Hi, I've been round four oil blenders this month and they all have the same problem. They fill 18 kg jugs, and people still stack them by hand. I want us to sell them a palletizing robot arm, complete down to the floor bolts, with a gripper that takes a row of five jugs and also lays the card sheet between layers. Think 300 a year at a middle price: cost matters, but these machines run all day, so not the cheapest thing either.

The tool flange must carry 120 kg, gripper included, and follow ISO 9409-1-125-6-M10, as some buyers have tools of their own. Jugs stand at 260 mm pitch and must stay upright. The neck is 52 mm under its collar, and the round shoulder is about 205 mm across, 100 mm below the collar. We need 2.7 m of reach from the turning axis, half a turn each way, and a row every ten seconds with conveyor and pallet a third of a turn apart. Pallets stand on the floor, and the top jugs' necks end up at 1.7 m. Ceilings are 3.5 m. The feet have to fit a 1.25 m square, and the whole thing must stay under 2 tonnes for the customers' forklifts. The halls are indoors, dusty and oily, with 400 V three-phase and 6 bar air. No jug may drop if air or power fails.

We're a normal machine builder: our own machining, welding, sheet metal and assembly, with foundries, forges, moulders, gear cutters, heat treaters and coaters within a day's drive. Drives and controls we buy. Show me how you'd do it.

The designer's answer:

**What the jugs and the hall ask for**

Five jugs weigh 90 kg, so 30 kg is left for the gripper. The load never has to tilt; it has to stay level, turn and travel. The hard cases are the arm stretched forward, an emergency stop at peak torque, and a waist swing at full reach.

**Keeping the row level**

1. *Four driven axes, with levelling by linkage.* A driven tilt axis would hold 120 × 9.81 × 0.25 = 294 N m from the payload alone, and would put another motor and reducer at the wrist. Two parallelograms do it with rods: turret bracket, rear rod, elbow triangle, front rod, wrist.
2. *The triangle's links are tilted.* A level rear link would fold flat with the arm 90° forward. Set 60° back from vertical, it keeps a lever of at least 102 mm, with the arm 45° back.

**Reach and height**

3. *Arms of 1,250 and 1,200 mm.* The controller keeps them 22° to 158° apart. At 158° shoulder and wrist are 2,405 mm apart; with 350 mm at the turret and 250 mm at the wrist, reach is 3,005 mm.
4. *A welded pedestal, 580 mm high.* The jaws hang 487 mm below the wrist pivot. At 2.7 m reach they rise to 1,963 mm. With the base on the floor they would stop at 1,383 mm, below the top layer. Box tube does this without a taller casting.

**Keeping weight off the elbow**

5. *The elbow motor sits on the shoulder line.* Motor and reducer weigh 103 kg. At the elbow they would add 103 × 9.81 × 1.25 = 1,260 N m to the shoulder. A crank and drive rod carry the motion up.
6. *A 500 mm crank.* At peak torque and 22° the rod pulls 10,700 / (0.5 × sin 22°) = 57 kN. A 360 mm crank would make that 79 kN.
7. *A spring balancer.* I estimate 5,400 N m of holding torque at the shoulder, above the drive's 4,300 N m. Two nested springs pull 16.6 kN on a 0.25 m lever with the arm level, which is 4,150 N m. A counterweight 0.5 m behind the shoulder would need 846 kg and break the 2 t limit.

**What each axis needs and gets**

| Axis | Need | Rated / peak |
|---|---|---|
| Waist | about 2,400 kg m² at full reach (estimate) | 3,100 / 7,800 N m |
| Shoulder | up to 1,700 N m net of balancer, with the arm part-way forward (estimate) | 4,300 / 10,700 N m |
| Elbow | 2,500 N m (estimate) | 4,300 / 10,700 N m |
| Wrist | about 16 kg m² for row and gripper | 400 / 1,100 N m |

8. *Three equal 5.5 kW motors.* At shoulder and elbow, 35 N m × 154.8 × 0.8 gives 4,300 N m. The waist's reducer caps its rating. Waist peak torque gives 7,800 / 2,400 = 3.3 rad/s², so 130°/s takes 0.7 s.
9. *Reducers with their own main bearings.* They carry the links directly. Eighteen M16 hold each arm link to its carrier: at 110 kN each and friction of 0.15, twelve at 82 mm and six at 55 mm radius hold 21,700 N m, twice the peak.

**Half a turn each way, with cables inside**

10. *Hollow waist reducer.* Twelve cables and an air hose rise through an acetal-lined sleeve. A hanging loop with 1,760 mm of free length takes the twist. At the wrist a rotary union with slip ring feeds the gripper, so nothing there twists.
11. *A tipping stop.* A fixed stop would cut into the 360°. The turret's dog tips a rocker from one damper to the other instead, and each way ends near 183°. A full-speed swing at full reach brings about 6.2 kJ, and a drive still pushing at peak torque adds up to 2.4 kJ. Over its 48 mm a damper must then crush at (6.2 + 2.4) / 0.048 = 179 kN or more: 160 kN would fall 0.9 kJ short, and with a longer stroke the dog would slip off the tipped rocker. The dampers crush at 200 kN and absorb 200 kN × 48 mm = 9.6 kJ, which leaves a tenth over for the estimate. The waist's gear and rotor spin 36 and 131 times as fast as the turret and act like some 400 kg m² more, or 1 kJ: unless the estimate holds them, that tenth is gone, and the speed at full reach must come down. Rocker, pin and castings must still be checked for that force before release, and the stop circuit, which should cut the drive first, is still to be tested.

**Holding jugs without air**

12. *Neck clamps closed by 500 N springs.* Suction on the caps would let go when air fails. Notched jaws pass under the collar and carry the weight by shape.
13. *A hoop on each jug's shoulder.* In the drive's worst stop I take 350 N sideways, 200 mm below the jaws. The hoop, 100 mm below them, takes 700 N and the jaws 350 N, under their spring force. A crash into a waist damper is harder: the drive's 7,800 N m press on it with 50 kN, so at 200 kN it brakes with 31,200 N m, or 13 rad/s². At 3 m that is 18 × 13 × 3 = 700 N on each jug and as much on its jaws, which can open, so the cell's fence must stop a thrown jug. Four suction cups on outriggers lift the card sheets.

**Materials and processes at 300 a year**

- Lower arm, forearm and wrist housing: A356 sand castings. Iron at the same walls would weigh about 2.6 times as much, out where every kilogram loads the drives.
- Turret, crank, rods, triangle and levelling bracket: ductile iron sand castings, as they take shocks and overhung pins. Base and motor adapters: grey iron.
- Castings need draft, cores that can rest somewhere, and machined pads. The arms' hand holes and side windows are among those rests.
- Pins and stubs: 42CrMo4, turned, most of them ground. Gears: 16MnCr5, hobbed, case-hardened and ground.
- Pedestal: sawn box tube and laser-cut plate, welded, then milled level under the base.
- Gripper: 6061 tube, bar and plate, sawn, turned or laser-cut, with folded stainless jaws. They need drilling jigs, but no moulds or dies.
- Bought: motors, reducers, bearings, seals, buffers, dampers, clamps, fans, valve terminal, rotary union and connectors.

**Assembly and service**

1. Weld, mill and paint the pedestal; bolt on the base and fit the waist stop.
2. Fit the waist reducer to the turret on the bench, and set both on the base; add sleeve and motor.
3. Put the crank into the lower arm's fork with its bearing, and lower both between the cheeks.
4. Fit the arm reducers, adapters and motors. The left cheek's seat has 0.8 mm of play, so the elbow reducer centres on the crank before its screws are tightened.
5. Add forearm, triangle, wrist and rods. A ground spacer sets the elbow preload and shims set the others.
6. Hang the preloaded balancer with the arm upright.
7. Add fan shrouds, gripper, harness and connector plate; grease, then zero each axis with pins in reamed holes.

Each rod pivot has a nipple, and relief valves let old grease out before it can push out a seal. The encoder backup cell sits behind its own cover.

**Check against the brief**

| Target | Verdict |
|---|---|
| 120 kg at the flange | The drives hold it, by estimate; the structure is to be load-tested. With 90 kg of jugs it's missed by about 0.5 kg, as the gripper adds up to 30.5 kg as drawn: it must lose that, and be weighed |
| ISO 9409-1-125-6-M10 | Met: six M10 on 125 mm, rim 160 mm, recess 80 mm |
| Reach 2.7 m | Met, 3,005 mm |
| Top necks at 1.7 m | Met at 2.7 m reach, with 263 mm of lift over, of which the elbow's dampers may take some; that is probably less than a jug's height, so the far rows go down first |
| Pallets on the floor | Met at 2.7 m, where the jaws can go down to 1,310 − 847 − 487 = −24 mm; nearer rows to be worked out |
| Half a turn each way | Met, 180° before the stops |
| Row in ten seconds | Estimated 8.0 s: two swings of 1.6 s, four arm moves of 1 s, two jaw strokes of 0.4 s; to be tested. At full reach the waist would average 7,800 × √(2.8 / 8) = 4,600 N m, over its rating; swings of 2.6 s fill the ten seconds and need about 3,000 N m. Sheet trips come on top and must be worked in |
| Ceiling 3.5 m | Met, about 3,170 mm with the forearm fully raised |
| Feet in 1.25 m square | Met, 1,120 mm |
| Under 2 t | 1,480 kg by budget; the castings may bring it to about 1,700 kg, to be weighed |
| Jugs upright, five at 260 mm | Met in the gripper by linkage and stations; grip on real jugs to be tested. Missed beside rows already standing: between two shoulders there are only 260 − 205 = 55 mm for a 52 mm suction cup, so the cups must draw up clear of the jugs. Their stroke, cylinders and valve have to be worked out, and their added weight has to come off elsewhere in the gripper |
| No jug drops | Spring jaws and motor brakes are there to hold; to be tested with air and power cut. A card sheet on suction can fall, and a crash into a waist damper can throw jugs |
| Dust and oil | Sealed joints and connector box; to be tested |
| Running all day | Not shown: life of reducers, bearings, springs and castings has to be worked out |
| Complete, on 400 V and 6 bar | Motors, valves and twelve M16 floor anchors are drawn for it; the anchors' pull is to be worked out, and controller and fence, which aren't modelled, are still to be chosen |
| Middle price | Not costed; needs quotes before release |

Trade-offs I accept:

- Shoulder and elbow can't use their full ranges together, and the controller must also keep the long gripper off the turret.
- The polyurethane buffers take peak torque and a slow overrun, not a full-speed crash. A waist damper is scrap after one. A crash that could break an arm above someone I don't accept, and at shoulder and elbow that need is missed: they must have dampers too. Size and seats have to be worked out from their energy at full speed plus the drive's push, and that may cost some travel.
- Reducer pilots and bolt circles must be checked against the supplier's drawings before patterns are cut.

The model that follows doesn't have these yet, and both hold up its release:

- end stops at shoulder and elbow that take full speed with the drive still pushing
- suction cups that draw up, within the 120 kg

design.py (build123d, millimetres) builds the pieces and their assembly, and ends with product, the parts list, where each made piece names the folder of its shop programs. Part 1 of 5:

FILE: design.py
"""Four-axis parallel-link palletizing robot, 120 kg, on its pedestal, with a gripper for five jugs.

In the frames of the links x runs along the pivots to the robot's right, y forward and z up.
"""

import math
from collections import defaultdict, namedtuple
from contextlib import contextmanager
from functools import cache

from build123d import *


RIGHT, LEFT, AHEAD, BACK, UP, DOWN = (Vector(v) for v in ((1, 0, 0), (-1, 0, 0), (0, 1, 0), (0, -1, 0), (0, 0, 1), (0, 0, -1)))

# ---------------------------------------------------------------- kinds of feature
Drill = namedtuple("Drill", "spots out d depth")  # plain holes; out points away from the metal
Ream = namedtuple("Ream", "spots out d depth point", defaults=[140])  # dowel holes; point: the angle of the drill that goes first
Tap = namedtuple("Tap", "spots out d depth drilled", defaults=[0])  # tapped holes, drilled three pitches deeper, or on as a grease way
Seat = namedtuple("Seat", "spots out steps")  # stepped bores with a lead-in: (diameter, depth) from the face inward
# A turned piece along z: (diameter, z where it ends), 0 inside is solid; noses: how much a long lead-in takes off the radius of each end
Round = namedtuple("Round", "start outside inside noses", defaults=[(), (0, 0)])

PITCH = {3: 0.5, 4: 0.7, 5: 0.8, 6: 1, 8: 1.25, 10: 1.5, 12: 1.75, 16: 2, 20: 2.5, 30: 2}
CLEAR = {3: 3.4, 4: 4.5, 5: 5.5, 6: 6.6, 8: 9, 10: 11, 12: 13.5, 16: 17.5, 20: 22}
LEAD_IN = 0.6  # chamfer on bores, spigots and shaft ends
EDGE_BREAK = 0.4  # on cut edges that a hand meets
NOSE_ANGLE = 20  # of the long lead-ins, DIN 3760
PLAY = 0.04  # comes off each spigot and sliding shaft
TIGHT = 0.04  # goes on each bearing journal, n6 to p6
LIGHT = 0.02  # goes on the journals of the support bearings, k6, and on the shanks of the diamond pins, p6
SNUG = 0.04  # comes off each bearing seat, N7 to P7
REAM_PAST = 3  # the drill goes this far past the reamer
DRAFT, PAD = 2, 3  # machined pads stand so far proud of the cast skin


def facing(at, out, across=None):
    """The plane through at that looks along out."""
    return Plane(Vector(at), across or (AHEAD if abs(Vector(out).X) > 0.9 else RIGHT), out)


def ring(at, out, circle, count, phase=0):
    """Spots evenly spaced on a bolt circle."""
    return [facing(at, out).from_local_coords(Vector(circle / 2, 0).rotate(Axis.Z, phase + 360 * k / count)) for k in range(count)]


def corners(x, y, z=0):
    return [Vector(i * x, j * y, z) for i, j in ((1, 1), (-1, 1), (-1, -1), (1, -1))]


# ---------------------------------------------------------------- axes and links
WAIST_ANGLE = 7
SHOULDER = Vector(0, 350, 460)  # from the middle of the turret's underside
ARM, FOREARM, CRANK = 1250, 1200, 500
REAR_LINK, FRONT_LINK = Vector(0, -335, 190), Vector(0, 330, 230)  # short sides of the levelling parallelograms
WRIST_Y = 250
ARM_FACE, CRANK_FACE = 138, -222  # where the two arm reducers bear
BALANCER_X, BALANCER_LEVER = 276, 255

# ---------------------------------------------------------------- bought drives
Motor = namedtuple("Motor", "side flange body pilot circle bolt shaft shaft_l key key_h key_l key_seat end_screw stator_l brake_l long cap rotor_d")
MAIN_MOTOR = Motor(180, 18, 176, 114.3, 200, 12, 35, 79, 10, 8, 50, 5, 10, 170, 218, 256, 124, 96)
WRIST_MOTOR = Motor(130, 12, 126, 110, 145, 8, 22, 56, 6, 6, 32, 3.5, 8, 112, 152, 186, 96, 68)
MOTOR_SPIGOT, SOCKET_H = 6, 18

Hollow = namedtuple("Hollow", "carrier spigot out_circle out_angles out_bolt dowel dowel_angle case low high pilot pilot_top top circle count bolt bore journal gear_z gear_pilot gear_circle gear_bolt bearing_z ratio case_ring carrier_ring")
WAIST_REDUCER = Hollow(340, 200, 280, range(0, 360, 30), 16, 12, 135, 440, 18, 60, 380, 80, 135, 414, 16, 12, 106, 120, 165, 130, 160, 8, 202, 35.61, 385, 220)
WRIST_REDUCER = Hollow(160, 90, 125, tuple(post + side for post in (60, 180, 300) for side in (-10, 10)), 10, 10, 240, 226, 12, 36, 182, 48, 65, 207, 8, 8, 48, 60, 76, 66, 88, 6, 103, 32.54, 185, 95)
REDUCER_SPIGOT = 5
ARM_CARRIER, ARM_SPIGOT, ARM_PILOT, ARM_CASE = 290, 80, 350, 410  # diameters of the shoulder and elbow reducers
CHEEK_IN, CHEEK_OUT, CASE_OUT, ARM_REDUCER_L = 8, 60, 82, 100  # along their axis, from the carrier's face
CASE_CIRCLE, CASE_BOLTS, ARM_RATIO = 382, 30, 154.8
CRANKSHAFT_CIRCLE, CRANKSHAFT_D = 156, 62  # the bearings of its three crankshafts
CARRIER_ROWS = [(164, (-27, -9, 9, 27)), (110, (-22, 22))]  # six screws pass through each of the carrier's posts, between the crankshafts: circle, angles
CARRIER_DOWEL = 56  # from the axis of an arm reducer to the dowel that clocks its link
ZERO_PIN = 8  # two reamed holes across each axis line up at its zero, and take the mastering pin

Gears = namedtuple("Gears", "module wheel pinion wide angle")  # angle: where the motor stands round the axis
WAIST_GEARS, WRIST_GEARS = Gears(3, 110, 30, 25, -24), Gears(2, 85, 45, 18, 20)
BACKLASH = 0.1

Taper = namedtuple("Taper", "bore od wide cone cup roller count angle lean apex reach")
SMALL_TAPER = Taper(40, 68, 19, 19, 14.5, 6.6, 22, 13.856, 12.358, -114.304, 126.157)  # ISO 355 32008
LARGE_TAPER = Taper(55, 100, 22.75, 21, 18, 10.6, 20, 14.931, 13.149, -154.252, 170.338)  # ISO 355 30211
Ring = namedtuple("Ring", "bore od wide")
CRANK_BEARING, WAIST_BEARING, WRIST_BEARING = Ring(200, 250, 24), Ring(120, 150, 16), Ring(60, 78, 10)  # 61840, 61824, 61812
PINION_BEARING = Ring(65, 100, 18)  # 6013
SMALL_SEAL, LARGE_SEAL, WAIST_SEAL = Ring(45, 62, 8), Ring(70, 100, 10), Ring(100, 120, 12)  # DIN 3760
SHIM = Ring(55.2, 67.8, 1)  # DIN 988 55 x 68, under a cover or an end washer; its thickness sets the preload of a pair of taper bearings
O_CORD, O_GROOVE, O_WIDE = 3, 2.3, 4  # 23% of squeeze
DOWEL_L = {10: 20, 12: 30}
DIAMOND_LAND, DIAMOND_FLANK = 1.5, 30  # a diamond pin clocks each carrier: its two lands bear round the axis, and give 0.15 toward the pilot
BUFFER_D, BUFFER_H, BUFFER_THREAD, BUFFER_STUD = 80, 40, 12, 20
THIN_BUFFER_H = 20  # at the elbow's lower end, where the wrist's horn leaves little overrun


def motor_spot(gears):
    return Vector(gears.module * (gears.wheel + gears.pinion) / 2, 0).rotate(Axis.Z, gears.angle)


def polar(r, angle, z=0):
    return Vector(r, 0, z).rotate(Axis.Z, angle)


def carrier_spots(h, z=0):
    return [polar(h.out_circle / 2, angle, z) for angle in h.out_angles]


def carrier_dowel(h, z, out):
    return Ream([polar(h.out_circle / 2, h.dowel_angle, z)], out, h.dowel, DOWEL_L[h.dowel] / 2 + 1)


def post_spots(at, out):
    """The three groups of screws of an arm reducer; the first stands round the dowel."""
    plane = facing(at, out, BACK if out == LEFT else None)
    return [plane.from_local_coords(polar(circle / 2, post + angle)) for post in (90, 210, 330) for circle, angles in CARRIER_ROWS for angle in angles]


def buffer_taps(spots, out, drilled=0):
    return Tap([Vector(at) for at in spots], out, BUFFER_THREAD, BUFFER_STUD + 3, drilled)


# ---------------------------------------------------------------- pedestal
PEDESTAL, PEDESTAL_H, TOP_T, TOP_HOLE = 900, 580, 25, 520
TUBE, TUBE_WALL, TUBE_R, TOP_RAIL_H = 100, 5, 10, 80
FOOT, FOOT_T, FOOT_R = 220, 15, 10
SOLE, SOLES = 150, corners(290, 290)  # four machined pads under the base
SKIM = 1  # their seats are milled level after welding
POST_L, RAIL_L = PEDESTAL_H + SKIM - TOP_T - FOOT_T, PEDESTAL - 2 * TUBE
ANCHORS = Drill([Vector(x, y, FOOT_T) for x, y in ((70, 70), (-75, 70), (70, -75))], UP, 18, FOOT_T)
BASE_BOLTS = corners(250, 330) + corners(330, 250)
BASE_DOWELS = corners(300, 300)[1::2]
TOP_CUTS = dict(seats=Drill([at + UP * SKIM for at in SOLES], UP, 210, SKIM), bolts=Tap(BASE_BOLTS, UP, 20, TOP_T + 5), dowels=Ream(BASE_DOWELS, UP, 12, 15))

# ---------------------------------------------------------------- base
BASE, BASE_CORNER, BASE_FOOT, BASE_H, BASE_TOP = 800, 90, 32, 205, 210
BASE_BODY, BASE_ROOF = (570, 420), 177
BOX_W, BOX_BACK, BOX_LEAN, BASE_WALL = 410, -470, 6, 20
GUSSET_Y, GUSSET_X, GUSSET_T = 192, 175, 28
BOX_WINDOW, BOX_MIDDLE = (320, 140), 102
BOX_WALL, BULKHEAD = 12, -208  # the connector box is a closed room, with a floor, and a bulkhead toward the waist
TRANSIT_AT, TRANSIT_HOLE, TRANSIT_L, TRUNK_D = Vector(-110, BULKHEAD, 110), 75, 36, 34  # the trunk leaves it through a seal that also grips it
BASE_SLOT, BASE_SLOT_Z = (260, 20), 48
PANEL_SCREWS = [(x, y) for x in (-168, -56, 56, 168) for y in (-84, 84)] + [(x, 0) for x in (-176, 176)]
PANEL_FACE = facing((0, BOX_BACK, BOX_MIDDLE), BACK)
SLEEVE_CIRCLE, SLEEVE_L = 122, 290
# The waist's stop: the turret's dog tips a rocker from one damper to the other, so that each way ends just past 180 degrees.
# The drive's peak torque presses on a damper with 50 kN, which leaves it whole
DAMPER_D, DAMPER_H, DAMPER_KN, DAMPER_STROKE = 60, 75, 200, 48
ROCKER_T, ROCKER_PLAY, ROCKER_LEAN, ROCKER_PIN_D = 25, 0.4, 25, 40
WING, WING_ANGLE, WING_R = 114, 48, 14  # the two noses that bear on the dampers, from the pivot and from the tongue
NOSE, LEANING_NOSE = polar(WING, 90 - WING_ANGLE), polar(WING, 90 - WING_ANGLE - ROCKER_LEAN)
ROCKER_AT = Vector(0, 247, BASE_FOOT + DAMPER_H + WING_R - LEANING_NOSE.Y)
ROCKER_SIDE = [(71, 36, -20), (NOSE.X, NOSE.Y, WING_R), (62, 128, -36)]
ROCKER = [(0, 0, 38), *ROCKER_SIDE, (0, 184, 26), *[(-x, y, r) for x, y, r in ROCKER_SIDE[::-1]]]
CLEVIS_W, CLEVIS_FACE, CLEVIS_FLOOR, CLEVIS_RIB = 96, 304, 46, (20, 100)  # a slotted block carries both ends of the pin, and a rib ties it to the gussets
ROCKER_END_PLAY = 1.6  # wear plate is rolled to within 1 mm, and then coated
ROCKER_SLOT = (CLEVIS_W + 10, ROCKER_T + ROCKER_END_PLAY)
ROCKER_PIN = Round(-110, [(ROCKER_PIN_D + TIGHT, 0), (49, 6)], noses=(1, 0))
LIFT_THREAD, LIFT_SEAT = 20, 46
BASE_LIFTS = corners(342, 342)  # for eye bolts, or the fork brackets and the skid on which the robot is shipped
ZERO_WAY, ZERO_POST_R, ZERO_POST_D, ZERO_Z = polar(1, 146), 302, 40, 13  # the waist's mastering holes, over the turret's underside
BASE_CUTS = dict(
    roof=Seat([Vector(0, 0, BASE_ROOF - 2)], DOWN, [(WAIST_SEAL.bore + 2 * O_WIDE, O_GROOVE), (WAIST_SEAL.bore, BASE_TOP - BASE_ROOF)]),
    pilot=Seat([Vector(0, 0, BASE_TOP)], UP, [(WAIST_REDUCER.spigot, REDUCER_SPIGOT + 1)]),
    carrier=Drill(carrier_spots(WAIST_REDUCER, BASE_TOP), UP, CLEAR[16], BASE_TOP - BASE_ROOF + 2),
    clock=carrier_dowel(WAIST_REDUCER, BASE_TOP, UP),
    drain=Tap([Vector(84, 0, BASE_ROOF - 2)], DOWN, 8, 15, BASE_TOP - BASE_ROOF),  # old grease leaves under the reducer
    rocker=Seat([Vector(0, CLEVIS_FACE, ROCKER_AT.Z)], AHEAD, [(52, 4), (ROCKER_PIN_D, 120)]),
    stops=buffer_taps([(side * round(LEANING_NOSE.X + 2), ROCKER_AT.Y, BASE_FOOT) for side in (1, -1)], UP, BASE_FOOT + 1),
    weep=Drill([Vector(side * 64, ROCKER_AT.Y - 20, BASE_FOOT) for side in (1, -1)], UP, 10, BASE_FOOT),
    zero=Ream([ZERO_WAY * (ZERO_POST_R + ZERO_POST_D / 2) + UP * (BASE_TOP + WAIST_REDUCER.high + ZERO_Z)], ZERO_WAY, ZERO_PIN, ZERO_POST_D),
    spots=Seat([p + UP * BASE_FOOT for p in BASE_BOLTS + BASE_LIFTS], UP, [(LIFT_SEAT, 2)]),
    lifts=Tap([p + UP * (BASE_FOOT - 2) for p in BASE_LIFTS], UP, LIFT_THREAD, BASE_FOOT + 3),
    bolts=Drill([p + UP * (BASE_FOOT - 2) for p in BASE_BOLTS], UP, CLEAR[20], BASE_FOOT - 2),
    dowels=Ream([p + UP * BASE_FOOT for p in BASE_DOWELS], UP, 12, BASE_FOOT + 1),
    sleeve=Tap(ring((0, 0, BASE_ROOF - 2), DOWN, SLEEVE_CIRCLE, 4, 45), DOWN, 6, 14),
    earth=Tap([Vector(0, 100, BASE_ROOF - 2)], DOWN, 6, 12),
    panel=Tap([PANEL_FACE.from_local_coords(p) for p in PANEL_SCREWS], BACK, 6, 15))
WAIST_SLEEVE = Round(-8, [(140, 0), (WAIST_SEAL.bore - PLAY, SLEEVE_L)], [(90, SLEEVE_L)], (0, 2.8))
# Two acetal bushes with bell mouths line the sleeve from end to end, for the trunk to turn in
LINER_L, LINER_BORE, LINER_FLANGE, BELL_R = 148.5, 78, 9.7, 12
LIMITER = Ring(6.2, 8.5, 10)  # steel sleeves take the screws' preload off the acetal
SLEEVE_LINER = Round(-LINER_L, [(90.09, 0), (104, 6)], [(LINER_BORE, 6)])
SLEEVE_MOUTH = Round(-LINER_L, [(89.8, 0), (139, LINER_FLANGE)], [(LINER_BORE, LINER_FLANGE)])
SLEEVE_MOUTH_CUTS = dict(screws=Drill(ring(UP * LINER_FLANGE, UP, SLEEVE_CIRCLE, 4), UP, LIMITER.od, LINER_FLANGE), heads=Drill(ring(UP * LINER_FLANGE, UP, SLEEVE_CIRCLE, 4, 45), UP, 11, LINER_FLANGE))
WAIST_SLEEVE_CUTS = dict(screws=Drill(ring((0, 0, -8), DOWN, SLEEVE_CIRCLE, 4, 45), DOWN, CLEAR[6], 8))
MOUTH_TAPS = Tap(ring((0, 0, -8), DOWN, SLEEVE_CIRCLE, 4), DOWN, 6, 10)

PANEL, PANEL_T = (404, 368, 192), 6  # wide below, wide above, high
SOCKETS, SOCKET_HOLE, SOCKET_SCREWS = [(-55, 34), (-55, -30)], (112, 36), corners(65, 16)  # size 24 B heavy-duty housings
HATCH_AT, HATCH_HOLE, HATCH, HATCH_T, HATCH_SCREWS = (96, 0), (98, 118), (124, 144), 2, [Vector(x, y) for x in (-56, 0, 56) for y in (-66, 0, 66) if x or y]
GASKET_T, GASKET_GAP = 2, 1.7  # soft rubber under the plate and under the cover, squeezed by 15%
AIR_INLET, EARTH_STUD, LOCK_WASHER_T = (-144, -54), (18, -60), 0.7
BOARD, BOARD_T, BOARD_HOLES, STANDOFF = (90, 110), 1.6, corners(40, 50), 10
CELL_AT, CELL_SCREWS = Vector(-2, -30), (10.4, 27.4)  # the holder of the backup cell

# ---------------------------------------------------------------- rod pivots, all six alike
GRIP, LONG_GRIP = 56, 140  # the link that holds the pin
PIN_FLANGE, PIN_FLANGE_T, PIN_CIRCLE = 84, 12, 64
EYE_GAP, EYE_W, EYE_R, EYE_CIRCLE = 4, 70, 55, 85
CUP_AT, SEAL_AT = 20, 7  # from the face of the link that holds the pin
RELIEF_AT = 17.3  # every pivot has a relief valve between each seal and its bearing, where the old grease leaves
CONES_END = CUP_AT + 2 * SMALL_TAPER.wide
COVER_SPIGOT = EYE_GAP + EYE_W - CONES_END - SHIM.wide
END_WASHER = Round(0, [(47, 6)], [(CLEAR[10], 6)])
PIVOT_COVER = Round(-COVER_SPIGOT, [(SMALL_TAPER.od - 2 * PLAY, 0), (99, 7)], [(58, 2), (0, 7)])
PIVOT_COVER_CUTS = dict(screws=Drill(ring((0, 0, 7), UP, EYE_CIRCLE, 4, 45), UP, CLEAR[6], 7), grease=Tap([UP * 7], UP, 6, 8))  # nipple


def link_pin(grip):
    return Round(-grip - CONES_END + 0.5, [(SMALL_TAPER.bore + TIGHT, -grip - CUP_AT), (SMALL_SEAL.bore - PLAY, 0), (PIN_FLANGE, PIN_FLANGE_T)])


def link_pin_cuts(grip):
    return dict(screws=Drill(ring((0, 0, PIN_FLANGE_T), UP, PIN_CIRCLE, 6), UP, CLEAR[8], PIN_FLANGE_T), end=Tap([Vector(0, 0, link_pin(grip).start)], DOWN, 10, 22))


def pin_seat(name, at, out, grip=GRIP):
    return {name: Seat([Vector(at)], out, [(SMALL_SEAL.bore, grip + 1)]), name + " screws": Tap(ring(at, out, PIN_CIRCLE, 6), out, 8, 20)}


def eye_seat(name, at, out, vent):
    at, far = Vector(at) + out * (EYE_W / 2), EYE_GAP + EYE_W
    return {name: Seat([at], out, [(SMALL_TAPER.od, far - CUP_AT), (SMALL_SEAL.od, far - SEAL_AT), (52, EYE_W + 1)]), name + " screws": Tap(ring(at, out, EYE_CIRCLE, 4, 45), out, 6, 15),
            name + " relief": Tap([at - out * (far - RELIEF_AT) + vent * (EYE_R - 0.6)], vent, 6, 8, 25)}


# ---------------------------------------------------------------- elbow and wrist pivots
STUB_FLANGE, STUB_FLANGE_T, STUB_CIRCLE = 124, 14, 98
STUB_SHIM = 1  # two half rings under each flange, which change with the stub in place: at the wrist they set the preload, at the elbow they fill the gap to the ears
CONE_IN = 14  # from a hub's face to the back of its cone
HUB_BORE = 88
STUB_JOURNAL = LARGE_TAPER.bore - 0.01  # h6
EAR_FACE, HUB_FACE, WRIST_EAR_FACE, TIP_FACE = 160, 96, 108, 60
STUB_FACE = EAR_FACE + STUB_SHIM
TRIANGLE_IN, TRIANGLE_OUT, TRIANGLE_CIRCLE = -188, -288, 126
BALL_BORE, BALL_W, BALL_D, ROD_END_HEAD, ROD_END_W, ROD_END_L = 30, 37, 50.8, 70, 25, 110  # ISO 12240-4 rod ends, M30 x 2


def stub(ear, hub, nose, *outward):
    """A flanged stub that passes an ear; its nose picks up one cone, which slides on to its shoulder."""
    shoulder = hub - CONE_IN - STUB_SHIM - ear
    return Round(shoulder - LARGE_TAPER.cone - nose, [(STUB_JOURNAL, shoulder), (LARGE_SEAL.bore - PLAY, 0), (STUB_FLANGE, STUB_FLANGE_T), *outward], noses=(3, 0))


def stub_seat(name, at, out, deep):
    return {name: Seat([Vector(at)], out, [(LARGE_SEAL.bore, deep)]), name + " screws": Tap(ring(at, out, STUB_CIRCLE, 6), out, 10, 24)}


def hub_seat(at, out, half):
    return Seat([Vector(at)], out, [(LARGE_TAPER.od - SNUG, CONE_IN + LARGE_TAPER.wide), (HUB_BORE, half + 1)])


def hub_reliefs(faces, vent, r):
    """faces: the middle of each sealed end of a hub, and the way it looks."""
    return Tap([Vector(at) - out * (CONE_IN + 0.4) + vent * r for at, out in faces], vent, 8, 10, r - LARGE_SEAL.od / 2 + 2)


# A tie screw draws the elbow's two stubs, their cones and a spacer together with 150 kN, into one shaft that ties the ears and takes the balancer's moment.
# The spacer is ground to the length that gives the bearings their preload
SPACER_END, ELBOW_NOSE, TIE, TIE_L = HUB_FACE - CONE_IN - LARGE_TAPER.cone, 39, 20, 340
ELBOW_SPACER = Round(-SPACER_END, [(67, 5 - SPACER_END), (HUB_BORE - 4, SPACER_END - 5), (67, SPACER_END)], [(LARGE_TAPER.bore, SPACER_END)])
WRIST_STUB = stub(WRIST_EAR_FACE, TIP_FACE, 9)
BALANCER_STUB = stub(EAR_FACE, HUB_FACE, ELBOW_NOSE, (56, BALANCER_X - STUB_FACE - 28), (38, BALANCER_X - STUB_FACE - BALL_W / 2), (BALL_BORE - 0.02, BALANCER_X - STUB_FACE + BALL_W / 2 - 0.5))
TRIANGLE_STUB = stub(EAR_FACE, HUB_FACE, ELBOW_NOSE, (LARGE_SEAL.bore - PLAY, CONE_IN - TRIANGLE_IN - STUB_FACE), (STUB_JOURNAL, -TRIANGLE_OUT - CONE_IN - STUB_FACE + SHIM.wide))
STUB_SCREWS = Drill(ring((0, 0, STUB_FLANGE_T), UP, STUB_CIRCLE, 6), UP, CLEAR[10], STUB_FLANGE_T)
STUB_JACKS = Tap(ring((0, 0, STUB_FLANGE_T), UP, STUB_CIRCLE, 2, 90), UP, 10, STUB_FLANGE_T + 3)  # for the screws that draw a stub out of its ear
BALANCER_STUB_CUTS = dict(screws=STUB_SCREWS, end=Tap([Vector(0, 0, BALANCER_STUB.outside[-1][1])], UP, 10, 22), tie=Tap([UP * BALANCER_STUB.start], DOWN, TIE, 40))
TIE_WAY = (TRIANGLE_STUB.outside[-1][1] - TRIANGLE_STUB.start) / 2 + 1  # drilled from both ends
TRIANGLE_STUB_CUTS = dict(screws=STUB_SCREWS, end=Drill([UP * TRIANGLE_STUB.outside[-1][1]], UP, CLEAR[TIE], TIE_WAY), nose=Drill([UP * TRIANGLE_STUB.start], DOWN, CLEAR[TIE], TIE_WAY))
TRIANGLE_WASHER = Round(0, [(68, 8)], [(CLEAR[TIE], 8)])
TRIANGLE_COVER = Round(-6, [(LARGE_TAPER.od - SNUG - 2 * PLAY, 0), (144, 7), (104, 24)], [(88, 18), (0, 24)])
TRIANGLE_COVER_CUTS = dict(screws=Drill(ring((0, 0, 7), UP, TRIANGLE_CIRCLE, 4, 45), UP, CLEAR[6], 7), grease=Tap([UP * 24], UP, 6, 8))

# ---------------------------------------------------------------- turret
RIM_Z, DECK_Z, DECK_T, TOWER_Z, TOWER_R = 85, 180, 22, 265, 122
DRUM = [(0, 0), (224, 0), (228, 22), (254, 70), (258, RIM_Z), (250, 96), (244, 170), (234, DECK_Z), (0, DECK_Z)]  # radius, height
TOWER = [(0, 34), (70, 34), (116, 66), (TOWER_R, RIM_Z), (117, TOWER_Z), (0, TOWER_Z)]
GEAR_ROOM = [(0, -1), (186, -1), (186, 16), (193, 24), (193, 52), (226, 85), (222, DECK_Z - DECK_T), (100, DECK_Z - DECK_T), (92, 142), (0, 142)]
PINION_WEB, PINION_BEARING_Z = 146, 148  # the tower's floor carries the pinion's own bearing
PINION_ROOM = [(0, 60), (62, 60), (96, 90), (95, 152), (70, 152), (64, PINION_WEB), (46, PINION_WEB), (46, 162), (54, 173), (94, 176), (94, 205), (53, 228), (53, TOWER_Z - 10), (0, TOWER_Z - 10)]
DOG = [(-56, 16, 232.5, 269), (4, 44, 230.5, 270.3), (14, 44.3, 218, 270.6), (RIM_Z, 46, 216, 272), (168, 30, 220, 240)]  # the waist's stop dog, a tooth with 25 degree flanks: z, half width, from and to behind the axis
BRIDGE = [(45, RIM_Z), (440, RIM_Z), (548, 258), (548, 282), (488, 282), (488, 225), (452, DECK_Z - 3), (45, DECK_Z - 3)]  # y, z
CHEEK_R, CHEEK_EDGE = 226, 12
RIGHT_CHEEK, LEFT_CHEEK = ARM_FACE + CHEEK_OUT, CRANK_FACE - CHEEK_OUT
CHEEK = [(50, 104, 26), (428, 104, 26), (528, 262, 30), (SHOULDER.Y, SHOULDER.Z, CHEEK_R)]  # y, z, radius
CHEEK_HEEL = [(28, 530, 36), (24, 300, 30)]  # the left cheek reaches back to the bracket
RIGHT_TAIL = [(14, 316, -56), (10, 238, 20)]  # the right cheek sweeps into the motor tower
LEFT_TAIL, LEFT_TAIL_AT, LEFT_TAIL_TURN = [(-120, 106, 18), (24, 106, 18), (12, 300, 20), (-122, 292, -110), (-128, 161, 18)], Vector(-253, 22), 25  # and the left one into the drum's rim
ROOT_R = 36  # blend between each cheek and the deck
STOP_STRUT = [(0, -45), (0, 45), (-22, 45), (-42, 20), (-97, 20), (-137, -20), (-42, -20), (-22, -45)]  # from the back stop's buffer to the deck
LOW_STOP_AT, LOW_STOP_ANGLE = Vector(-44, 0, 163), -121  # a heel on the crank's hub lands here on a buffer, at this angle of the elbow
LOW_STOP_RIB, LOW_STOP_RIB_T = [(425, 168), (475, 168), (512, 270), (501, 328), (436, 366)], 44  # from that buffer's pad to the lip and the deck: y, z
FLOAT = 0.8  # play in the left cheek's seat: the elbow reducer centres itself on the crank, in the arm's bearing, before its ring of screws is tightened
LUG = [(SHOULDER.Y - 62, SHOULDER.Z + 180, 20), (SHOULDER.Y + 62, SHOULDER.Z + 180, 20), (SHOULDER.Y, SHOULDER.Z + BALANCER_LEVER, 52)]
LUG_AT = SHOULDER + Vector(RIGHT_CHEEK, 0, BALANCER_LEVER)
SHOULDER_ZERO = Vector(0, 55, 212)
WAIST_MOTOR_AT = motor_spot(WAIST_GEARS) + UP * TOWER_Z
BRACKET_AT, BRACKET_PAD, BRACKET_T = Vector(LEFT_CHEEK, 68, 420), (108, 220), 28
BRACKET_BOLTS, BRACKET_DOWELS = [Vector(0, p.X, p.Y) for p in corners(30, 80)], [Vector(0, 0, -40), Vector(0, 0, 40)]
TURRET_POSTS = [Vector(30, 170, DECK_Z + PAD), Vector(-150, 235, DECK_Z + PAD), Vector(68, 182, DECK_Z + PAD)]
TOWER_WAY = polar(1, 145)  # toward the trunk's clip
CHEEK_WAY = Drill([Vector(LEFT_CHEEK, 205, 208)], LEFT, 50, CHEEK_OUT + ROOT_R)  # cored, for the elbow motor's cables
# Four swivel hoist rings on the cheeks lift the whole robot from a spreader frame, lower arm upright; plugs keep their threads clean
LIFTS = {"right": [Vector(RIGHT_CHEEK, 122, 365), Vector(RIGHT_CHEEK, 512, 258)], "left": [Vector(LEFT_CHEEK, 122, 258), Vector(LEFT_CHEEK, 512, 258)]}
TURRET_CUTS = {
    "pilot": Seat([Vector()], DOWN, [(WAIST_REDUCER.pilot, WAIST_REDUCER.pilot_top - WAIST_REDUCER.high + 2)]),
    "case screws": Tap(ring((0, 0, 0), DOWN, WAIST_REDUCER.circle, WAIST_REDUCER.count), DOWN, 12, 22),
    "bearing": Seat([Vector(0, 0, GEAR_ROOM[-1][1])], DOWN, [(WAIST_BEARING.od - SNUG, WAIST_BEARING.wide), (140, 19), (WAIST_SEAL.od, 19 + WAIST_SEAL.wide), (106, 43)]),
    "motor": Seat([WAIST_MOTOR_AT], UP, [(MAIN_MOTOR.pilot, 12)]),
    "pinion": Seat([motor_spot(WAIST_GEARS) + UP * (PINION_WEB + 26)], UP, [(PINION_BEARING.od, 26.5)]),
    "motor screws": Tap(ring(WAIST_MOTOR_AT, UP, MAIN_MOTOR.circle, 4, 45), UP, 12, 25),
    "posts": Tap(TURRET_POSTS, UP, 8, 16),
    "trunk": Tap([motor_spot(WAIST_GEARS) + TOWER_WAY * TOWER_R + UP * 247], TOWER_WAY, 8, 17),
    "grease": Tap([Vector(-70, -170, DECK_Z + PAD), Vector(-140, 120, DECK_Z + PAD)], UP, 6, 28),  # inlet and vent
    "front stops": buffer_taps([(x, 557, 299) for x in (85, -110)], UP.rotate(Axis.X, 8)),  # for the arm's legs
    "back stop": buffer_taps([(100, 269, 254)], UP.rotate(Axis.X, 45)),  # for its spur
    "crank stop": buffer_taps([(-22, 108, 195.5)], UP.rotate(Axis.X, 10)),
    "low stop": buffer_taps([SHOULDER + (LOW_STOP_AT + AHEAD * THIN_BUFFER_H).rotate(Axis.X, LOW_STOP_ANGLE)], BACK.rotate(Axis.X, LOW_STOP_ANGLE)),  # for the crank's heel
    "waist zero": Ream([ZERO_WAY * 226.3 + UP * ZERO_Z], ZERO_WAY, ZERO_PIN, 14, 118),
    "shoulder zero": Ream([SHOULDER + SHOULDER_ZERO + RIGHT * RIGHT_CHEEK], RIGHT, ZERO_PIN, CHEEK_OUT - CHEEK_IN + 1),
    "right": Seat([SHOULDER + RIGHT * RIGHT_CHEEK], RIGHT, [(ARM_PILOT, CHEEK_OUT - CHEEK_IN + 1)]),
    "right screws": Tap(ring(SHOULDER + RIGHT * RIGHT_CHEEK, RIGHT, CASE_CIRCLE, CASE_BOLTS), RIGHT, 12, 25),
    "left": Seat([SHOULDER + RIGHT * LEFT_CHEEK], LEFT, [(ARM_PILOT + FLOAT, CHEEK_OUT - CHEEK_IN + 1)]),
    "left screws": Tap(ring(SHOULDER + RIGHT * LEFT_CHEEK, LEFT, CASE_CIRCLE, CASE_BOLTS), LEFT, 12, 25),
    "right lifts": Tap(LIFTS["right"], RIGHT, LIFT_THREAD, 34), "left lifts": Tap(LIFTS["left"], LEFT, LIFT_THREAD, 34),
    "fixture": Ream(ring((0, 0, 0), DOWN, WAIST_REDUCER.circle + 4, 2, 180 / WAIST_REDUCER.count), DOWN, 10, 12),  # they clock the casting while its seats are bored
    "clip": Tap([Vector(RIGHT_CHEEK, 310, 218)], RIGHT, 8, 18),
    "bracket screws": Tap([BRACKET_AT + p for p in BRACKET_BOLTS], LEFT, 12, 28),
    "bracket dowels": Ream([BRACKET_AT + p for p in BRACKET_DOWELS], LEFT, 12, 15),
    **pin_seat("lug", LUG_AT, RIGHT, 46)}
LUG_PIN = Round(-40, [(SMALL_SEAL.bore - PLAY, 0), (PIN_FLANGE, PIN_FLANGE_T), (48, BALANCER_X - RIGHT_CHEEK - 28), (38, BALANCER_X - RIGHT_CHEEK - BALL_W / 2), (BALL_BORE - 0.02, BALANCER_X - RIGHT_CHEEK + BALL_W / 2 - 0.5)])
LUG_PIN_CUTS = dict(screws=link_pin_cuts(GRIP)["screws"], end=Tap([Vector(0, 0, LUG_PIN.outside[-1][1])], UP, 10, 22))

BRACKET_PIN = SHOULDER + REAR_LINK - Vector(0, BRACKET_AT.Y, BRACKET_AT.Z)
BRACKET = [(-28, -84, 26), (28, -84, 26), (26, 100, 28), (BRACKET_PIN.Y, BRACKET_PIN.Z, 56), (-190, 10, -130)]
BRACKET_BOSS_R, BRACKET_BLEND = 44, 6  # the overhung rod bends the plate at the root of this boss
BRACKET_CUTS = {"spots": Seat([p + LEFT * BRACKET_T for p in BRACKET_BOLTS], LEFT, [(26, 2)]), "screws": Drill(BRACKET_BOLTS, RIGHT, CLEAR[12], BRACKET_T),
                "dowels": Ream(BRACKET_DOWELS, RIGHT, 12, BRACKET_T + 1), **pin_seat("pin", BRACKET_PIN, RIGHT)}

ADAPTER_T, ADAPTER_STEP, ADAPTER_L, ADAPTER_BOSS = 16, 66, 156, 196
ADAPTER_SEAT = (179, 202.5)  # between these radii the flange is faced for the heads of its screws
ADAPTER = [(0, 0), (ARM_CASE / 2, 0), (ARM_CASE / 2 - 1, ADAPTER_T), (ADAPTER_SEAT[0], ADAPTER_T), (172, 24), (146, ADAPTER_STEP - 5), (138, ADAPTER_STEP), (0, ADAPTER_STEP)]
ADAPTER_ROOM = [(0, -1), (166, -1), (162, 19), (132, 52), (78, 52), (70, 60), (66, 125), (53, 138), (52, ADAPTER_L + 1), (0, ADAPTER_L + 1)]
ADAPTER_CUTS = {"pilot": Seat([Vector()], DOWN, [(ARM_PILOT, 7)]), "screws": Drill(ring((0, 0, 0), DOWN, CASE_CIRCLE, CASE_BOLTS), DOWN, CLEAR[12], ADAPTER_T),
                "motor": Seat([UP * ADAPTER_L], UP, [(MAIN_MOTOR.pilot, 24)]), "motor screws": Tap(ring(UP * ADAPTER_L, UP, MAIN_MOTOR.circle, 4, 45), UP, 12, 25),
                "grease": Tap(ring(UP * ADAPTER_STEP, UP, 250, 2, 90), UP, 6, 17)}  # vent and drain

WAIST_PINION = Round(-163, [(WAIST_GEARS.module * (WAIST_GEARS.pinion + 2), -132), (73, PINION_BEARING_Z - TOWER_Z), (PINION_BEARING.bore + LIGHT, PINION_BEARING_Z - TOWER_Z + PINION_BEARING.wide + 2),
                            (63, -MOTOR_SPIGOT)], [(50, -MAIN_MOTOR.shaft_l - 1), (MAIN_MOTOR.shaft, -MOTOR_SPIGOT)])
WRIST_PINION = Round(-58, [(WRIST_GEARS.module * (WRIST_GEARS.pinion + 2), -38), (44, -MOTOR_SPIGOT)], [(WRIST_MOTOR.shaft, -MOTOR_SPIGOT)])
WAIST_GEAR_WINDOWS = Drill(ring((0, 0, WAIST_GEARS.wide), UP, 244, 8, 22.5), UP, 56, WAIST_GEARS.wide)


def gear_screws(reducer, gears):
    return Drill(ring((0, 0, gears.wide), UP, reducer.gear_circle, 6), UP, CLEAR[reducer.gear_bolt], gears.wide)


# ---------------------------------------------------------------- lower arm, from the shoulder: height, left, right, half depth
ARM_ROWS = [(0, -215, 135, 160), (60, -213, 135, 153), (130, -197, 135, 131), (200, -168, 135, 112), (280, -143, 135, 101), (380, -134, 134, 97),
            (700, -130, 130, 90), (950, -134, 134, 86), (1080, -150, 150, 86), (1170, -157, 157, 87), (ARM, -157, 157, 88)]
ARM_EDGE, ARM_WALL, ARM_HOLLOW = 22, 12, (218, 1062)
ARM_RIB_T, ARM_RIB_H, ARM_RIB_Z = 17, 43, 20  # on each side of the rear buffer's stud
LEG_FACE = CRANK_FACE + 4
ELBOW_ZERO_X = -182
LOW_FORK = [(-160, -220), (80, -220), (80, 196), (-92, 196), (-160, 70)]  # x, z
CROTCH_SLOPE = 10  # the low crotch rises toward the back, to clear the crank when the arms fold
HIGH_FORK, HIGH_CROTCH, FRONT_CROTCH = 101, 1118, 1085
ARM_WAYS = [(42, 155, 85, (64, 110)), (0, 1040, 115, (110, 132))]  # cable ways through the two crotches: x, z, length, size; the low one keeps the harness beside the crank's heel
HAND_HOLE, HAND_HOLES_Z = (150, 90), (480, 790)  # in the front wall
ARM_MOUNTS = [Vector(128, -38, z) for z in HAND_HOLES_Z]
ELBOW_CLIP_LEAN = 30  # the clip in the high crotch points the harness behind the forearm's hub
SPUR_X, SPUR = 107, [(-110, 43, -44, 120), (-248, 35, -40, -6)]  # behind the right leg, for the back stop: y, width, from and to in z
CLAMP_RING, CLAMP_RING_CIRCLE, CLAMP_RING_SCREWS = Ring(240, 314, 2.5), 304, 10  # holds the crank bearing's outer ring to its shoulder
ARM_CUTS = {
    "pilot": Seat([RIGHT * ARM_FACE], RIGHT, [(ARM_SPIGOT, REDUCER_SPIGOT + 1)]),
    "carrier screws": Tap(post_spots(RIGHT * ARM_FACE, RIGHT), RIGHT, 16, 43, 47),  # they stay blind in the leg
    "clock": Ream([Vector(ARM_FACE, 0, CARRIER_DOWEL)], RIGHT, 12, 16),
    "grease": Tap([RIGHT * LOW_FORK[1][0]], LEFT, 8, 10, 54),  # inlet on the reducer's output side
    "ring screws": Tap(ring(RIGHT * LEG_FACE, LEFT, CLAMP_RING_CIRCLE, CLAMP_RING_SCREWS, 180 / CLAMP_RING_SCREWS), LEFT, 5, 16),
    "back stop": buffer_taps([(-25, -90, 968)], BACK), "front stop": buffer_taps([(0, 101, 930)], AHEAD.rotate(Axis.X, 15)),  # for the forearm
    "shoulder zero": Ream([SHOULDER_ZERO + RIGHT * ARM_FACE], RIGHT, ZERO_PIN, 18), "elbow zero": Ream([Vector(ELBOW_ZERO_X, ARM_ROWS[0][3] + 1, 0)], AHEAD, ZERO_PIN, 44),
    "bearing": Seat([RIGHT * LEG_FACE], LEFT, [(CRANK_BEARING.od - 2 * SNUG, CRANK_BEARING.wide), (238, 88)]),  # tighter, as aluminium grows away from steel
    "spots": Seat([at + RIGHT * 6 for at in ARM_MOUNTS], RIGHT, [(26, 6)]), "mounts": Tap(ARM_MOUNTS, RIGHT, 12, 24),
    "clips": Tap([Vector(0, -60, z) for z in HAND_HOLES_Z], AHEAD, 8, 17),
    "elbow clip": Tap([Vector(-8, -54, ARM - 175)], AHEAD.rotate(Axis.X, ELBOW_CLIP_LEAN), 8, 17),
    **stub_seat("right", (EAR_FACE, 0, ARM), RIGHT, 61), **stub_seat("left", (-EAR_FACE, 0, ARM), LEFT, 61)}

# ---------------------------------------------------------------- crank and rods; outlines are y, z, radius (hollow where negative)
CRANK_PARTING, CRANK_HUB_R, CRANK_HUB = -20, 116, (-150, 14)
CRANK_PLAN = [(26, -560), (26, -470), (-12, -90), (-12, 120), (-80, 120), (-80, -90), (-26, -436), (-26, -560)]  # x, y: the web leans over into the drive rod's plane
CRANK_OUTLINE = [(0, 0, 108), (-282, 106, -150), (-CRANK, 0, 48), (-270, 130, 272)]
CRANK_HEEL, CRANK_HEEL_X = [(16, 98, 8), (8, 123, -8), (-8, 183, 8), (-38, 179, 8), (-100, 30, 8)], (-78, -8)  # for the elbow's lower stop; it passes under the arm's crotch
CRANK_SHOULDER, CRANK_FLOOR = 214, -172
CRANK_END_PLAY = 1  # between that shoulder and the bearing: the two reducers alone place crank and arm along their axis
CRANK_CUTS = {"pilot": Seat([RIGHT * CRANK_FACE], LEFT, [(ARM_SPIGOT, REDUCER_SPIGOT + 1)]),
              "carrier screws": Tap(post_spots(RIGHT * CRANK_FACE, LEFT), LEFT, 16, 34), "clock": Ream([Vector(CRANK_FACE, 0, CARRIER_DOWEL)], LEFT, 12, 16),
              "grease": Tap([RIGHT * CRANK_FLOOR], RIGHT, 8, 10, 46), "zero": Ream([Vector(ELBOW_ZERO_X, CRANK_SHOULDER / 2, 0)], AHEAD, ZERO_PIN, 10),
              **pin_seat("pin", (GRIP / 2, -CRANK, 0), RIGHT)}

Rod = namedtuple("Rod", "far outline flute wide web")
DRIVE_ROD = Rod(UP * ARM, [(0, 0, 50), (150, 285, -205), (100, 1040, -155), (0, ARM, 50), (-45, 1040, 150), (5, 290, 200)],
                [(-42, 110, 24), (150, 285, -223), (100, 1040, -173), (-58, 1165, 24), (-45, 1040, 132), (5, 290, 182)], 60, 14)
REAR_SET = -20  # the shank lies behind the eyes, and clears the elbow drive while the buffers give
REAR_ROD = Rod(UP * ARM, [(REAR_SET, 0, 30), (REAR_SET, ARM, 30)], [(REAR_SET, 110, 17), (REAR_SET, ARM - 110, 17)], 56, 16)
FRONT_ROD = Rod(AHEAD * FOREARM, [(0, 0, 27), (FOREARM, 0, 27)], [(110, 0, 15), (FOREARM - 110, 0, 15)], 44, 14)
UPRIGHT_ROD_CUTS = {**eye_seat("near", (0, 0, 0), LEFT, DOWN), **eye_seat("far", UP * ARM, LEFT, UP)}
FRONT_ROD_CUTS = {**eye_seat("near", (0, 0, 0), RIGHT, UP), **eye_seat("far", AHEAD * FOREARM, LEFT, UP)}
EYE_OFF = EYE_GAP + EYE_W / 2
DRIVE_ROD_X, REAR_ROD_X, FRONT_ROD_X = -GRIP / 2 - EYE_OFF, LEFT_CHEEK - GRIP - EYE_OFF, -141

TRIANGLE_PARTING, TRIANGLE_T, TRIANGLE_HUB_R, BOSS_R = -218, 34, 86, 52
TRIANGLE_REAR, TRIANGLE_FRONT = REAR_LINK + RIGHT * (REAR_ROD_X + EYE_OFF + LONG_GRIP), FRONT_LINK + RIGHT * (FRONT_ROD_X - EYE_OFF - GRIP)
TRIANGLE = [(0, 0, 78), (FRONT_LINK.Y, FRONT_LINK.Z, 44), (-40, 1090, -880), (REAR_LINK.Y, REAR_LINK.Z, 44)]
TRIANGLE_WINDOW = [(90, 128, 34), (185, 170, 14)]
# A forked rib flares out of the long rear boss, on the outer side: one branch runs into the hub, and the other falls along the top edge
TRIANGLE_RIB = [(REAR_LINK.Y, REAR_LINK.Z, 30), (0, 0, 14), (-215, 162, -14), (30, 183, 11), (-40, 1090, -897)]
TRIANGLE_RIB_X, TRIANGLE_RIB_SLOPE, TRIANGLE_BLEND = -290, 6, 6
TRIANGLE_CUTS = {"inner": hub_seat(RIGHT * TRIANGLE_IN, RIGHT, 50), "outer": hub_seat(RIGHT * TRIANGLE_OUT, LEFT, 50),
                 "cover screws": Tap(ring(RIGHT * TRIANGLE_OUT, LEFT, TRIANGLE_CIRCLE, 4, 45), LEFT, 6, 15), "relief": hub_reliefs([(RIGHT * TRIANGLE_IN, RIGHT)], DOWN, TRIANGLE_HUB_R - 0.4),
                 **pin_seat("rear", TRIANGLE_REAR, RIGHT, LONG_GRIP), **pin_seat("front", TRIANGLE_FRONT, LEFT)}

# ---------------------------------------------------------------- forearm, from the elbow: forward, bottom, top, half width
FOREARM_ROWS = [(-CRANK, -48, 50, 24), (-440, -36, 88, 26), (-360, 2, 138, 43), (-260, 36, 184, 67), (-150, 47, 204, 83), (0, 44, 200, 88),
                (200, 38, 184, 84), (500, 14, 150, 74), (800, -22, 110, 65), (1050, -56, 80, 59), (FOREARM, -68, 68, 55)]
FOREARM_EDGE, FOREARM_WALL, FOREARM_HOLLOW = 20, 10, (-400, 1132)  # roof, floor and hollow
FOREARM_SIDE = 18  # the side walls carry the twist of each waist swing round their windows
HUB_R, HUB_TUBE_R, HUB_ROOM, TAIL_R, TIP_R = 100, 54, 104, 58, 76
HUB_WINDOW, HUB_WINDOW_ARC, LOOP_WAY = 80, (148, 320), (-215, -20)  # the slot runs on into the floor, where the harness loop swells as the elbow opens
SIDE_WINDOW, SIDE_WINDOWS, SIDE_SLOPE = (175, 65), [(340, 99), (700, 57)], -7
FOREARM_CLIPS = [Vector(68, 900, 12), Vector(64, 1020, -4)]
LUG_T = 24
FOREARM_LUGS = [Vector(LUG_T / 2, 285, 102), Vector(LUG_T / 2, 645, 80)]  # under the roof, for a clip behind each side window
WEAR_T, WEAR_W, ROOF_STRIP = 2, 100, (-170, 190)  # strips on the hub's tube and under the roof: the loop unrolls from one and lies down on the other
TRIM_LIP = 7  # of the rubber edging in the window by which the harness leaves
HUB_NIPPLE = AHEAD.rotate(Axis.X, -25)
STRIKE_RIBS = [(0, -280, 30), (0, 335, 28)]  # inside the floor, where it lands on the lower arm's buffers

FOREARM_CUTS = {"right hub": hub_seat(RIGHT * HUB_FACE, RIGHT, HUB_FACE), "left hub": hub_seat(LEFT * HUB_FACE, LEFT, HUB_FACE),
                "right tip": hub_seat((TIP_FACE, FOREARM, 0), RIGHT, TIP_FACE), "left tip": hub_seat((-TIP_FACE, FOREARM, 0), LEFT, TIP_FACE),
                "hub grease": Tap([HUB_NIPPLE * HUB_R], HUB_NIPPLE, 8, 10, 58), "tip grease": Tap([AHEAD * (FOREARM + TIP_R)], AHEAD, 8, 10, 34),
                "hub reliefs": hub_reliefs([(side * HUB_FACE, side) for side in (RIGHT, LEFT)], HUB_NIPPLE, HUB_R - 2.7),
                "tip reliefs": hub_reliefs([(side * TIP_FACE + AHEAD * FOREARM, side) for side in (RIGHT, LEFT)], AHEAD, TIP_R - 1.4),
                "clips": Tap(FOREARM_CLIPS, RIGHT, 8, 19, FOREARM_SIDE + 10), "lugs": Tap(FOREARM_LUGS, RIGHT, 8, LUG_T + 3), **pin_seat("tail", (GRIP / 2, -CRANK, 0), RIGHT)}

# ---------------------------------------------------------------- wrist, from its pivot
WRIST_LOW, WRIST_DECK, WRIST_ROOF, WRIST_R, WRIST_EAR_IN = -117, -23, -35, 122, 65
WRIST_AXIS = Vector(0, WRIST_Y, WRIST_LOW)
WRIST_MOTOR_AT = motor_spot(WRIST_GEARS) + Vector(0, WRIST_Y, WRIST_DECK + PAD)
WRIST_PIN = FRONT_LINK + RIGHT * (FRONT_ROD_X + EYE_OFF + GRIP)
WRIST_EAR = [(0, 0, 74), (150, -86, 24), (215, -86, 24), (215, -54, 24)]
HORN = [(60, 0, 40), (200, -50, 20), (285, -50, 20), (FRONT_LINK.Y, FRONT_LINK.Z, 44)]
HORN_BOSS_R = 45  # it clears the forearm's roof until the elbow's lower buffer has given
HORN_WINDOW = [(185, 32, 22), (250, 30, 22), (274, 128, 18)]
WRIST_BEARING_Z = WRIST_LOW - WRIST_REDUCER.high + WRIST_REDUCER.bearing_z
WRIST_ROOM = [(0, -1), (87.5, -1), (87.5, 9), (93, 15), (93, 26), (97, 32), (97, WRIST_ROOF - WRIST_LOW), (0, WRIST_ROOF - WRIST_LOW)]  # radius, height
WRIST_PINION_ROOM = [(0, 22), (12, 22), (26, 34), (52, 34), (52, WRIST_DECK - WRIST_LOW), (0, WRIST_DECK - WRIST_LOW)]
WRIST_ZERO = LEFT  # a two-pin gauge spans from the housing to the tool flange
WRIST_CUTS = {
    "pilot": Seat([WRIST_AXIS], DOWN, [(WRIST_REDUCER.pilot, WRIST_REDUCER.pilot_top - WRIST_REDUCER.high + 2)]),
    "case screws": Tap(ring(WRIST_AXIS, DOWN, WRIST_REDUCER.circle, WRIST_REDUCER.count), DOWN, 8, 18),
    "bearing": Seat([Vector(0, WRIST_Y, WRIST_BEARING_Z)], DOWN, [(WRIST_BEARING.od - SNUG / 2, WRIST_BEARING.wide), (72, 12), (SMALL_SEAL.od, 12 + SMALL_SEAL.wide), (50, 28)]),
    "motor": Seat([WRIST_MOTOR_AT], UP, [(WRIST_MOTOR.pilot, 16)]),
    "motor screws": Tap(ring(WRIST_MOTOR_AT, UP, WRIST_MOTOR.circle, 4, 45), UP, 8, 20),
    "grease": Tap([Vector(-20, WRIST_Y + s * 68, WRIST_DECK + PAD) for s in (1, -1)], UP, 6, 18),  # inlet and vent
    "tether": Tap([Vector(14, WRIST_Y + 58, WRIST_DECK + PAD)], UP, 8, 17),
    "zero": Ream([WRIST_AXIS + WRIST_ZERO * WRIST_R + UP * 12], WRIST_ZERO, ZERO_PIN, 7),
    "post": Tap([Vector(WRIST_EAR_FACE, 130, -25)], RIGHT, 8, 18),
    **stub_seat("right", RIGHT * WRIST_EAR_FACE, RIGHT, 44), **stub_seat("left", LEFT * WRIST_EAR_FACE, LEFT, 44), **pin_seat("pin", WRIST_PIN, RIGHT)}
FLANGE_D, FLANGE_T, FLANGE_CIRCLE, FLANGE_PILOT, FLANGE_RECESS = 160, 28, 125, 80, 8  # ISO 9409-1-125-6-M10: rim h8, recess H7
SLEEVE_SEAT, SLEEVE_COLLAR, SLEEVE_TOP = 48, FLANGE_RECESS + 2, 166
FLANGE_FLOOR = FLANGE_T - REDUCER_SPIGOT - 1
TOOL_FLANGE = Round(0, [(FLANGE_D - PLAY, FLANGE_T)], [(FLANGE_PILOT, FLANGE_RECESS), (55, SLEEVE_COLLAR), (SLEEVE_SEAT, FLANGE_FLOOR), (WRIST_REDUCER.spigot, FLANGE_T)])
TOOL_DOWEL = ring((0, 0, 0), DOWN, FLANGE_CIRCLE, 1, 0)
TOOL_FLANGE_CUTS = dict(heads=Drill(carrier_spots(WRIST_REDUCER), DOWN, 18, 11), tool=Tap(ring((0, 0, 0), DOWN, FLANGE_CIRCLE, 6, 30), DOWN, 10, FLANGE_T + 3),
                        dowel=Ream(TOOL_DOWEL, DOWN, 10, 10), screws=Drill(carrier_spots(WRIST_REDUCER, 11), DOWN, CLEAR[10], FLANGE_T - 11))
FLANGE_JIG_CUTS = dict(clock=carrier_dowel(WRIST_REDUCER, FLANGE_T, UP), zero=Ream([WRIST_ZERO * (FLANGE_D / 2) + UP * 18], WRIST_ZERO, ZERO_PIN, 7),
                       drain=Tap([polar(FLANGE_D / 2, 120, FLANGE_FLOOR - 2)], polar(1, 120), 8, 15, 57))  # old grease leaves under the reducer
WRIST_SLEEVE = Round(FLANGE_RECESS, [(54, SLEEVE_COLLAR), (SLEEVE_SEAT + 0.05, FLANGE_FLOOR), (SMALL_SEAL.bore - PLAY, SLEEVE_TOP)], [(28, SLEEVE_TOP)], (0, 1.8))
UNION_TAP = Tap([UP * SLEEVE_TOP], UP, 30, 20)
UNION_AT = WRIST_AXIS + UP * (SLEEVE_TOP - FLANGE_T - WRIST_REDUCER.high)

# ---------------------------------------------------------------- balancer, from the elbow downward
BARREL_D, BARREL_BORE, BARREL_TOP, BARREL_L, CAP_T, CAP_SPIGOT, CAP_SCREWS = 190, 166, -92, 725, 22, 6, 12
BARREL_CIRCLE = (BARREL_D + BARREL_BORE) / 2
BARREL_CUTS = dict(top=Tap(ring((0, 0, 0), UP, BARREL_CIRCLE, CAP_SCREWS, 15), UP, 6, 16), bottom=Tap(ring((0, 0, -BARREL_L), DOWN, BARREL_CIRCLE, CAP_SCREWS, 15), DOWN, 6, 16))
CAP_CUTS = dict(screws=Drill(ring((0, 0, CAP_T), UP, BARREL_CIRCLE, CAP_SCREWS, 15), UP, CLEAR[6], CAP_T))
BUSH = Ring(30, 38, 30)
TOP_CAP = Round(-32, [(56, -CAP_SPIGOT), (BARREL_BORE - 0.6, 0), (BARREL_D, CAP_T)], [(30, CAP_T)])
TOP_CAP_CUTS = dict(jacks=Tap(ring(UP * CAP_T, UP, 110, 2, 90), UP, 12, CAP_T + CAP_SPIGOT + 4),  # two long screws hold the piston off the cap while the balancer is hung or taken off
                    grease=Tap([Vector(-66, 0, CAP_T)], UP, 6, 8, CAP_T + CAP_SPIGOT + 1))
GUIDE_SEAT = 60
BOTTOM_CAP = Round(-26, [(GUIDE_SEAT + 0.09, -CAP_SPIGOT), (BARREL_BORE - 0.6, 0), (BARREL_D, CAP_T)], [(BUSH.od, CAP_T)])
SPRING_GUIDE = Round(0, [(79, 220)], [(GUIDE_SEAT, 26), (32, 220)], (0, 5))  # stands round the rod and keeps the inner spring straight
PISTON_Z, PISTON_T, ROD_D, ROD_L, ROD_THREAD, JAM_NUT = -164, 20, 30, 766, 64, 14
ROD_UNDER = 0.12  # the rod is ground so much under size; with its chrome it is d9, and runs free in the pressed-in bush
ROD_TAP = Tap([Vector()], UP, 16, 34)
SPRING_SEAT, PISTON_RIM = 46, 62  # over the end of the rod
GUIDE = Ring(154, BARREL_BORE - 1.6, 12)
PISTON_RING = Round(0, [(GUIDE.od, GUIDE.wide)], [(GUIDE.bore, GUIDE.wide)])  # bronze, in the greased barrel
PISTON = Round(-14, [(80, SPRING_SEAT), (BARREL_BORE - 4, PISTON_RIM - GUIDE.wide), (GUIDE.bore + 0.09, PISTON_RIM)], [(ROD_D + 0.1, 0), (CLEAR[16], PISTON_T), (62, PISTON_RIM)])
Spring = namedtuple("Spring", "wire outer coils free hand")
OUTER_SPRING, INNER_SPRING = Spring(18, 160, 17.5, 900, "right"), Spring(13, 110, 25, 900, "left")  # together 7 kN with the arm upright, 16.6 kN with it level
SPRING_FOOT = BARREL_TOP - BARREL_L + CAP_SPIGOT
SPRING_L = PISTON_Z + SPRING_SEAT - SPRING_FOOT

# ---------------------------------------------------------------- fan shrouds, in the motor's frame, and cable clips
SHROUD_T, SHROUD_TOP, SHROUD_LOW, SHROUD_Z, FLAP_W, FLAP_LOW = 1.5, 160, 18, (26, 236), 168, 92
SHROUD_SCREW_Y, SHROUD_SCREWS_Z = 32, (50, 150)
FAN, FAN_T, FAN_PITCH, FAN_BORE, FAN_HUB, FAN_Z, GUARD_T = 120, 38, 105, 115.6, 54, 131, 1.6
SPACER_STUD, CLIP_T, CLIP_FOOT = 14, 2.5, 2

# ---------------------------------------------------------------- gripper, from the tool flange downward
HEAD_T, PILLAR_L, PILLAR_CIRCLE = 15, 120, 182
GRIPPER_HEAD = Round(-HEAD_T, [(218, 0), (FLANGE_PILOT - PLAY, FLANGE_RECESS - 1)], [(44, FLANGE_RECESS - 1)])
GRIPPER_HEAD_CUTS = dict(tool=Drill([p + DOWN * HEAD_T for p in TOOL_FLANGE_CUTS["tool"].spots], DOWN, CLEAR[10], HEAD_T),
                         pillars=Drill(ring((0, 0, -HEAD_T), DOWN, PILLAR_CIRCLE, 4, 45), DOWN, CLEAR[10], HEAD_T),
                         dowel=Ream([p + DOWN * HEAD_T for p in TOOL_DOWEL], DOWN, 10, HEAD_T + 1))
PILLAR = Round(0, [(29, PILLAR_L)])
PILLAR_CUTS = dict(top=Tap([UP * PILLAR_L], UP, 10, 24), bottom=Tap([Vector()], DOWN, 10, 24))
DECK, PLATE_T, DECK_WINDOW = (260, 600), 10, 100
BEAM, BEAM_WALL, BEAM_L, BEAM_X = 40, 3, 1200, 110
BAR, BAR_WALL, BAR_L, BAR_Y, CUP_X = 30, 2, 1060, 130, 510
CRUSH_D, CRUSH_L = 12, BEAM + BAR - BEAM_WALL - BAR_WALL  # sleeves round the outriggers' screws
JUG_PITCH, JUGS = 260, 5
STATIONS = [JUG_PITCH * (k - (JUGS - 1) / 2) for k in range(JUGS)]
STATION, STATION_T, STATION_SCREWS, CLAMP_SCREWS = (304, 56), 10, corners(BEAM_X, 18), corners(30, 18)
STATION_WINDOW, STATION_WINDOW_X = (56, 26), 70
# Under each clamp a hoop on two posts comes down on the jug's shoulder, and takes its tipping moment
HOOP_BORE, HOOP_W, HOOP_T, HOOP_SEAT, HOOP_POST_D, HOOP_POST_L = 200, 17, 8, 4, 20, 205
HOOP_POSTS = [Vector(x, 0) for x in (-140, 140)]
HOOP_POST_CUTS = dict(top=Tap([UP * HOOP_POST_L], UP, 10, 20), bottom=Tap([Vector()], DOWN, 8, 16))
VALVE, VALVE_Y, VALVE_SCREWS = (150, 70, 56), 200, [Vector(x, 0, 0) for x in (-84, 84)]
DECK_CUTS = dict(post=Tap([Vector(16, 62, 0)], UP, 8, PLATE_T + 3), stations=Drill([p + AHEAD * y for y in STATIONS[1:-1] for p in STATION_SCREWS], UP, CLEAR[8], PLATE_T),
                 pillars=Drill(ring((0, 0, 0), UP, PILLAR_CIRCLE, 4, 45), UP, CLEAR[10], PLATE_T),
                 bars=Tap(corners(BEAM_X, BAR_Y), UP, 8, PLATE_T + 3), valve=Tap([p + AHEAD * VALVE_Y for p in VALVE_SCREWS], UP, 6, PLATE_T + 3))
BEAM_CUTS = dict(screws=Drill([Vector(0, y, BEAM / 2) for y in sorted([-BAR_Y, BAR_Y] + [y + p.Y for y in STATIONS for p in STATION_SCREWS[1:3]])], UP, CLEAR[8], BEAM),
                 heads=Drill([Vector(0, y + p.Y, BEAM / 2) for y in STATIONS[::JUGS - 1] for p in STATION_SCREWS[1:3]], UP, 15, BEAM_WALL),
                 sleeves=Drill([Vector(0, y, -BEAM / 2) for y in (-BAR_Y, BAR_Y)], DOWN, CRUSH_D + 0.2, BEAM_WALL))
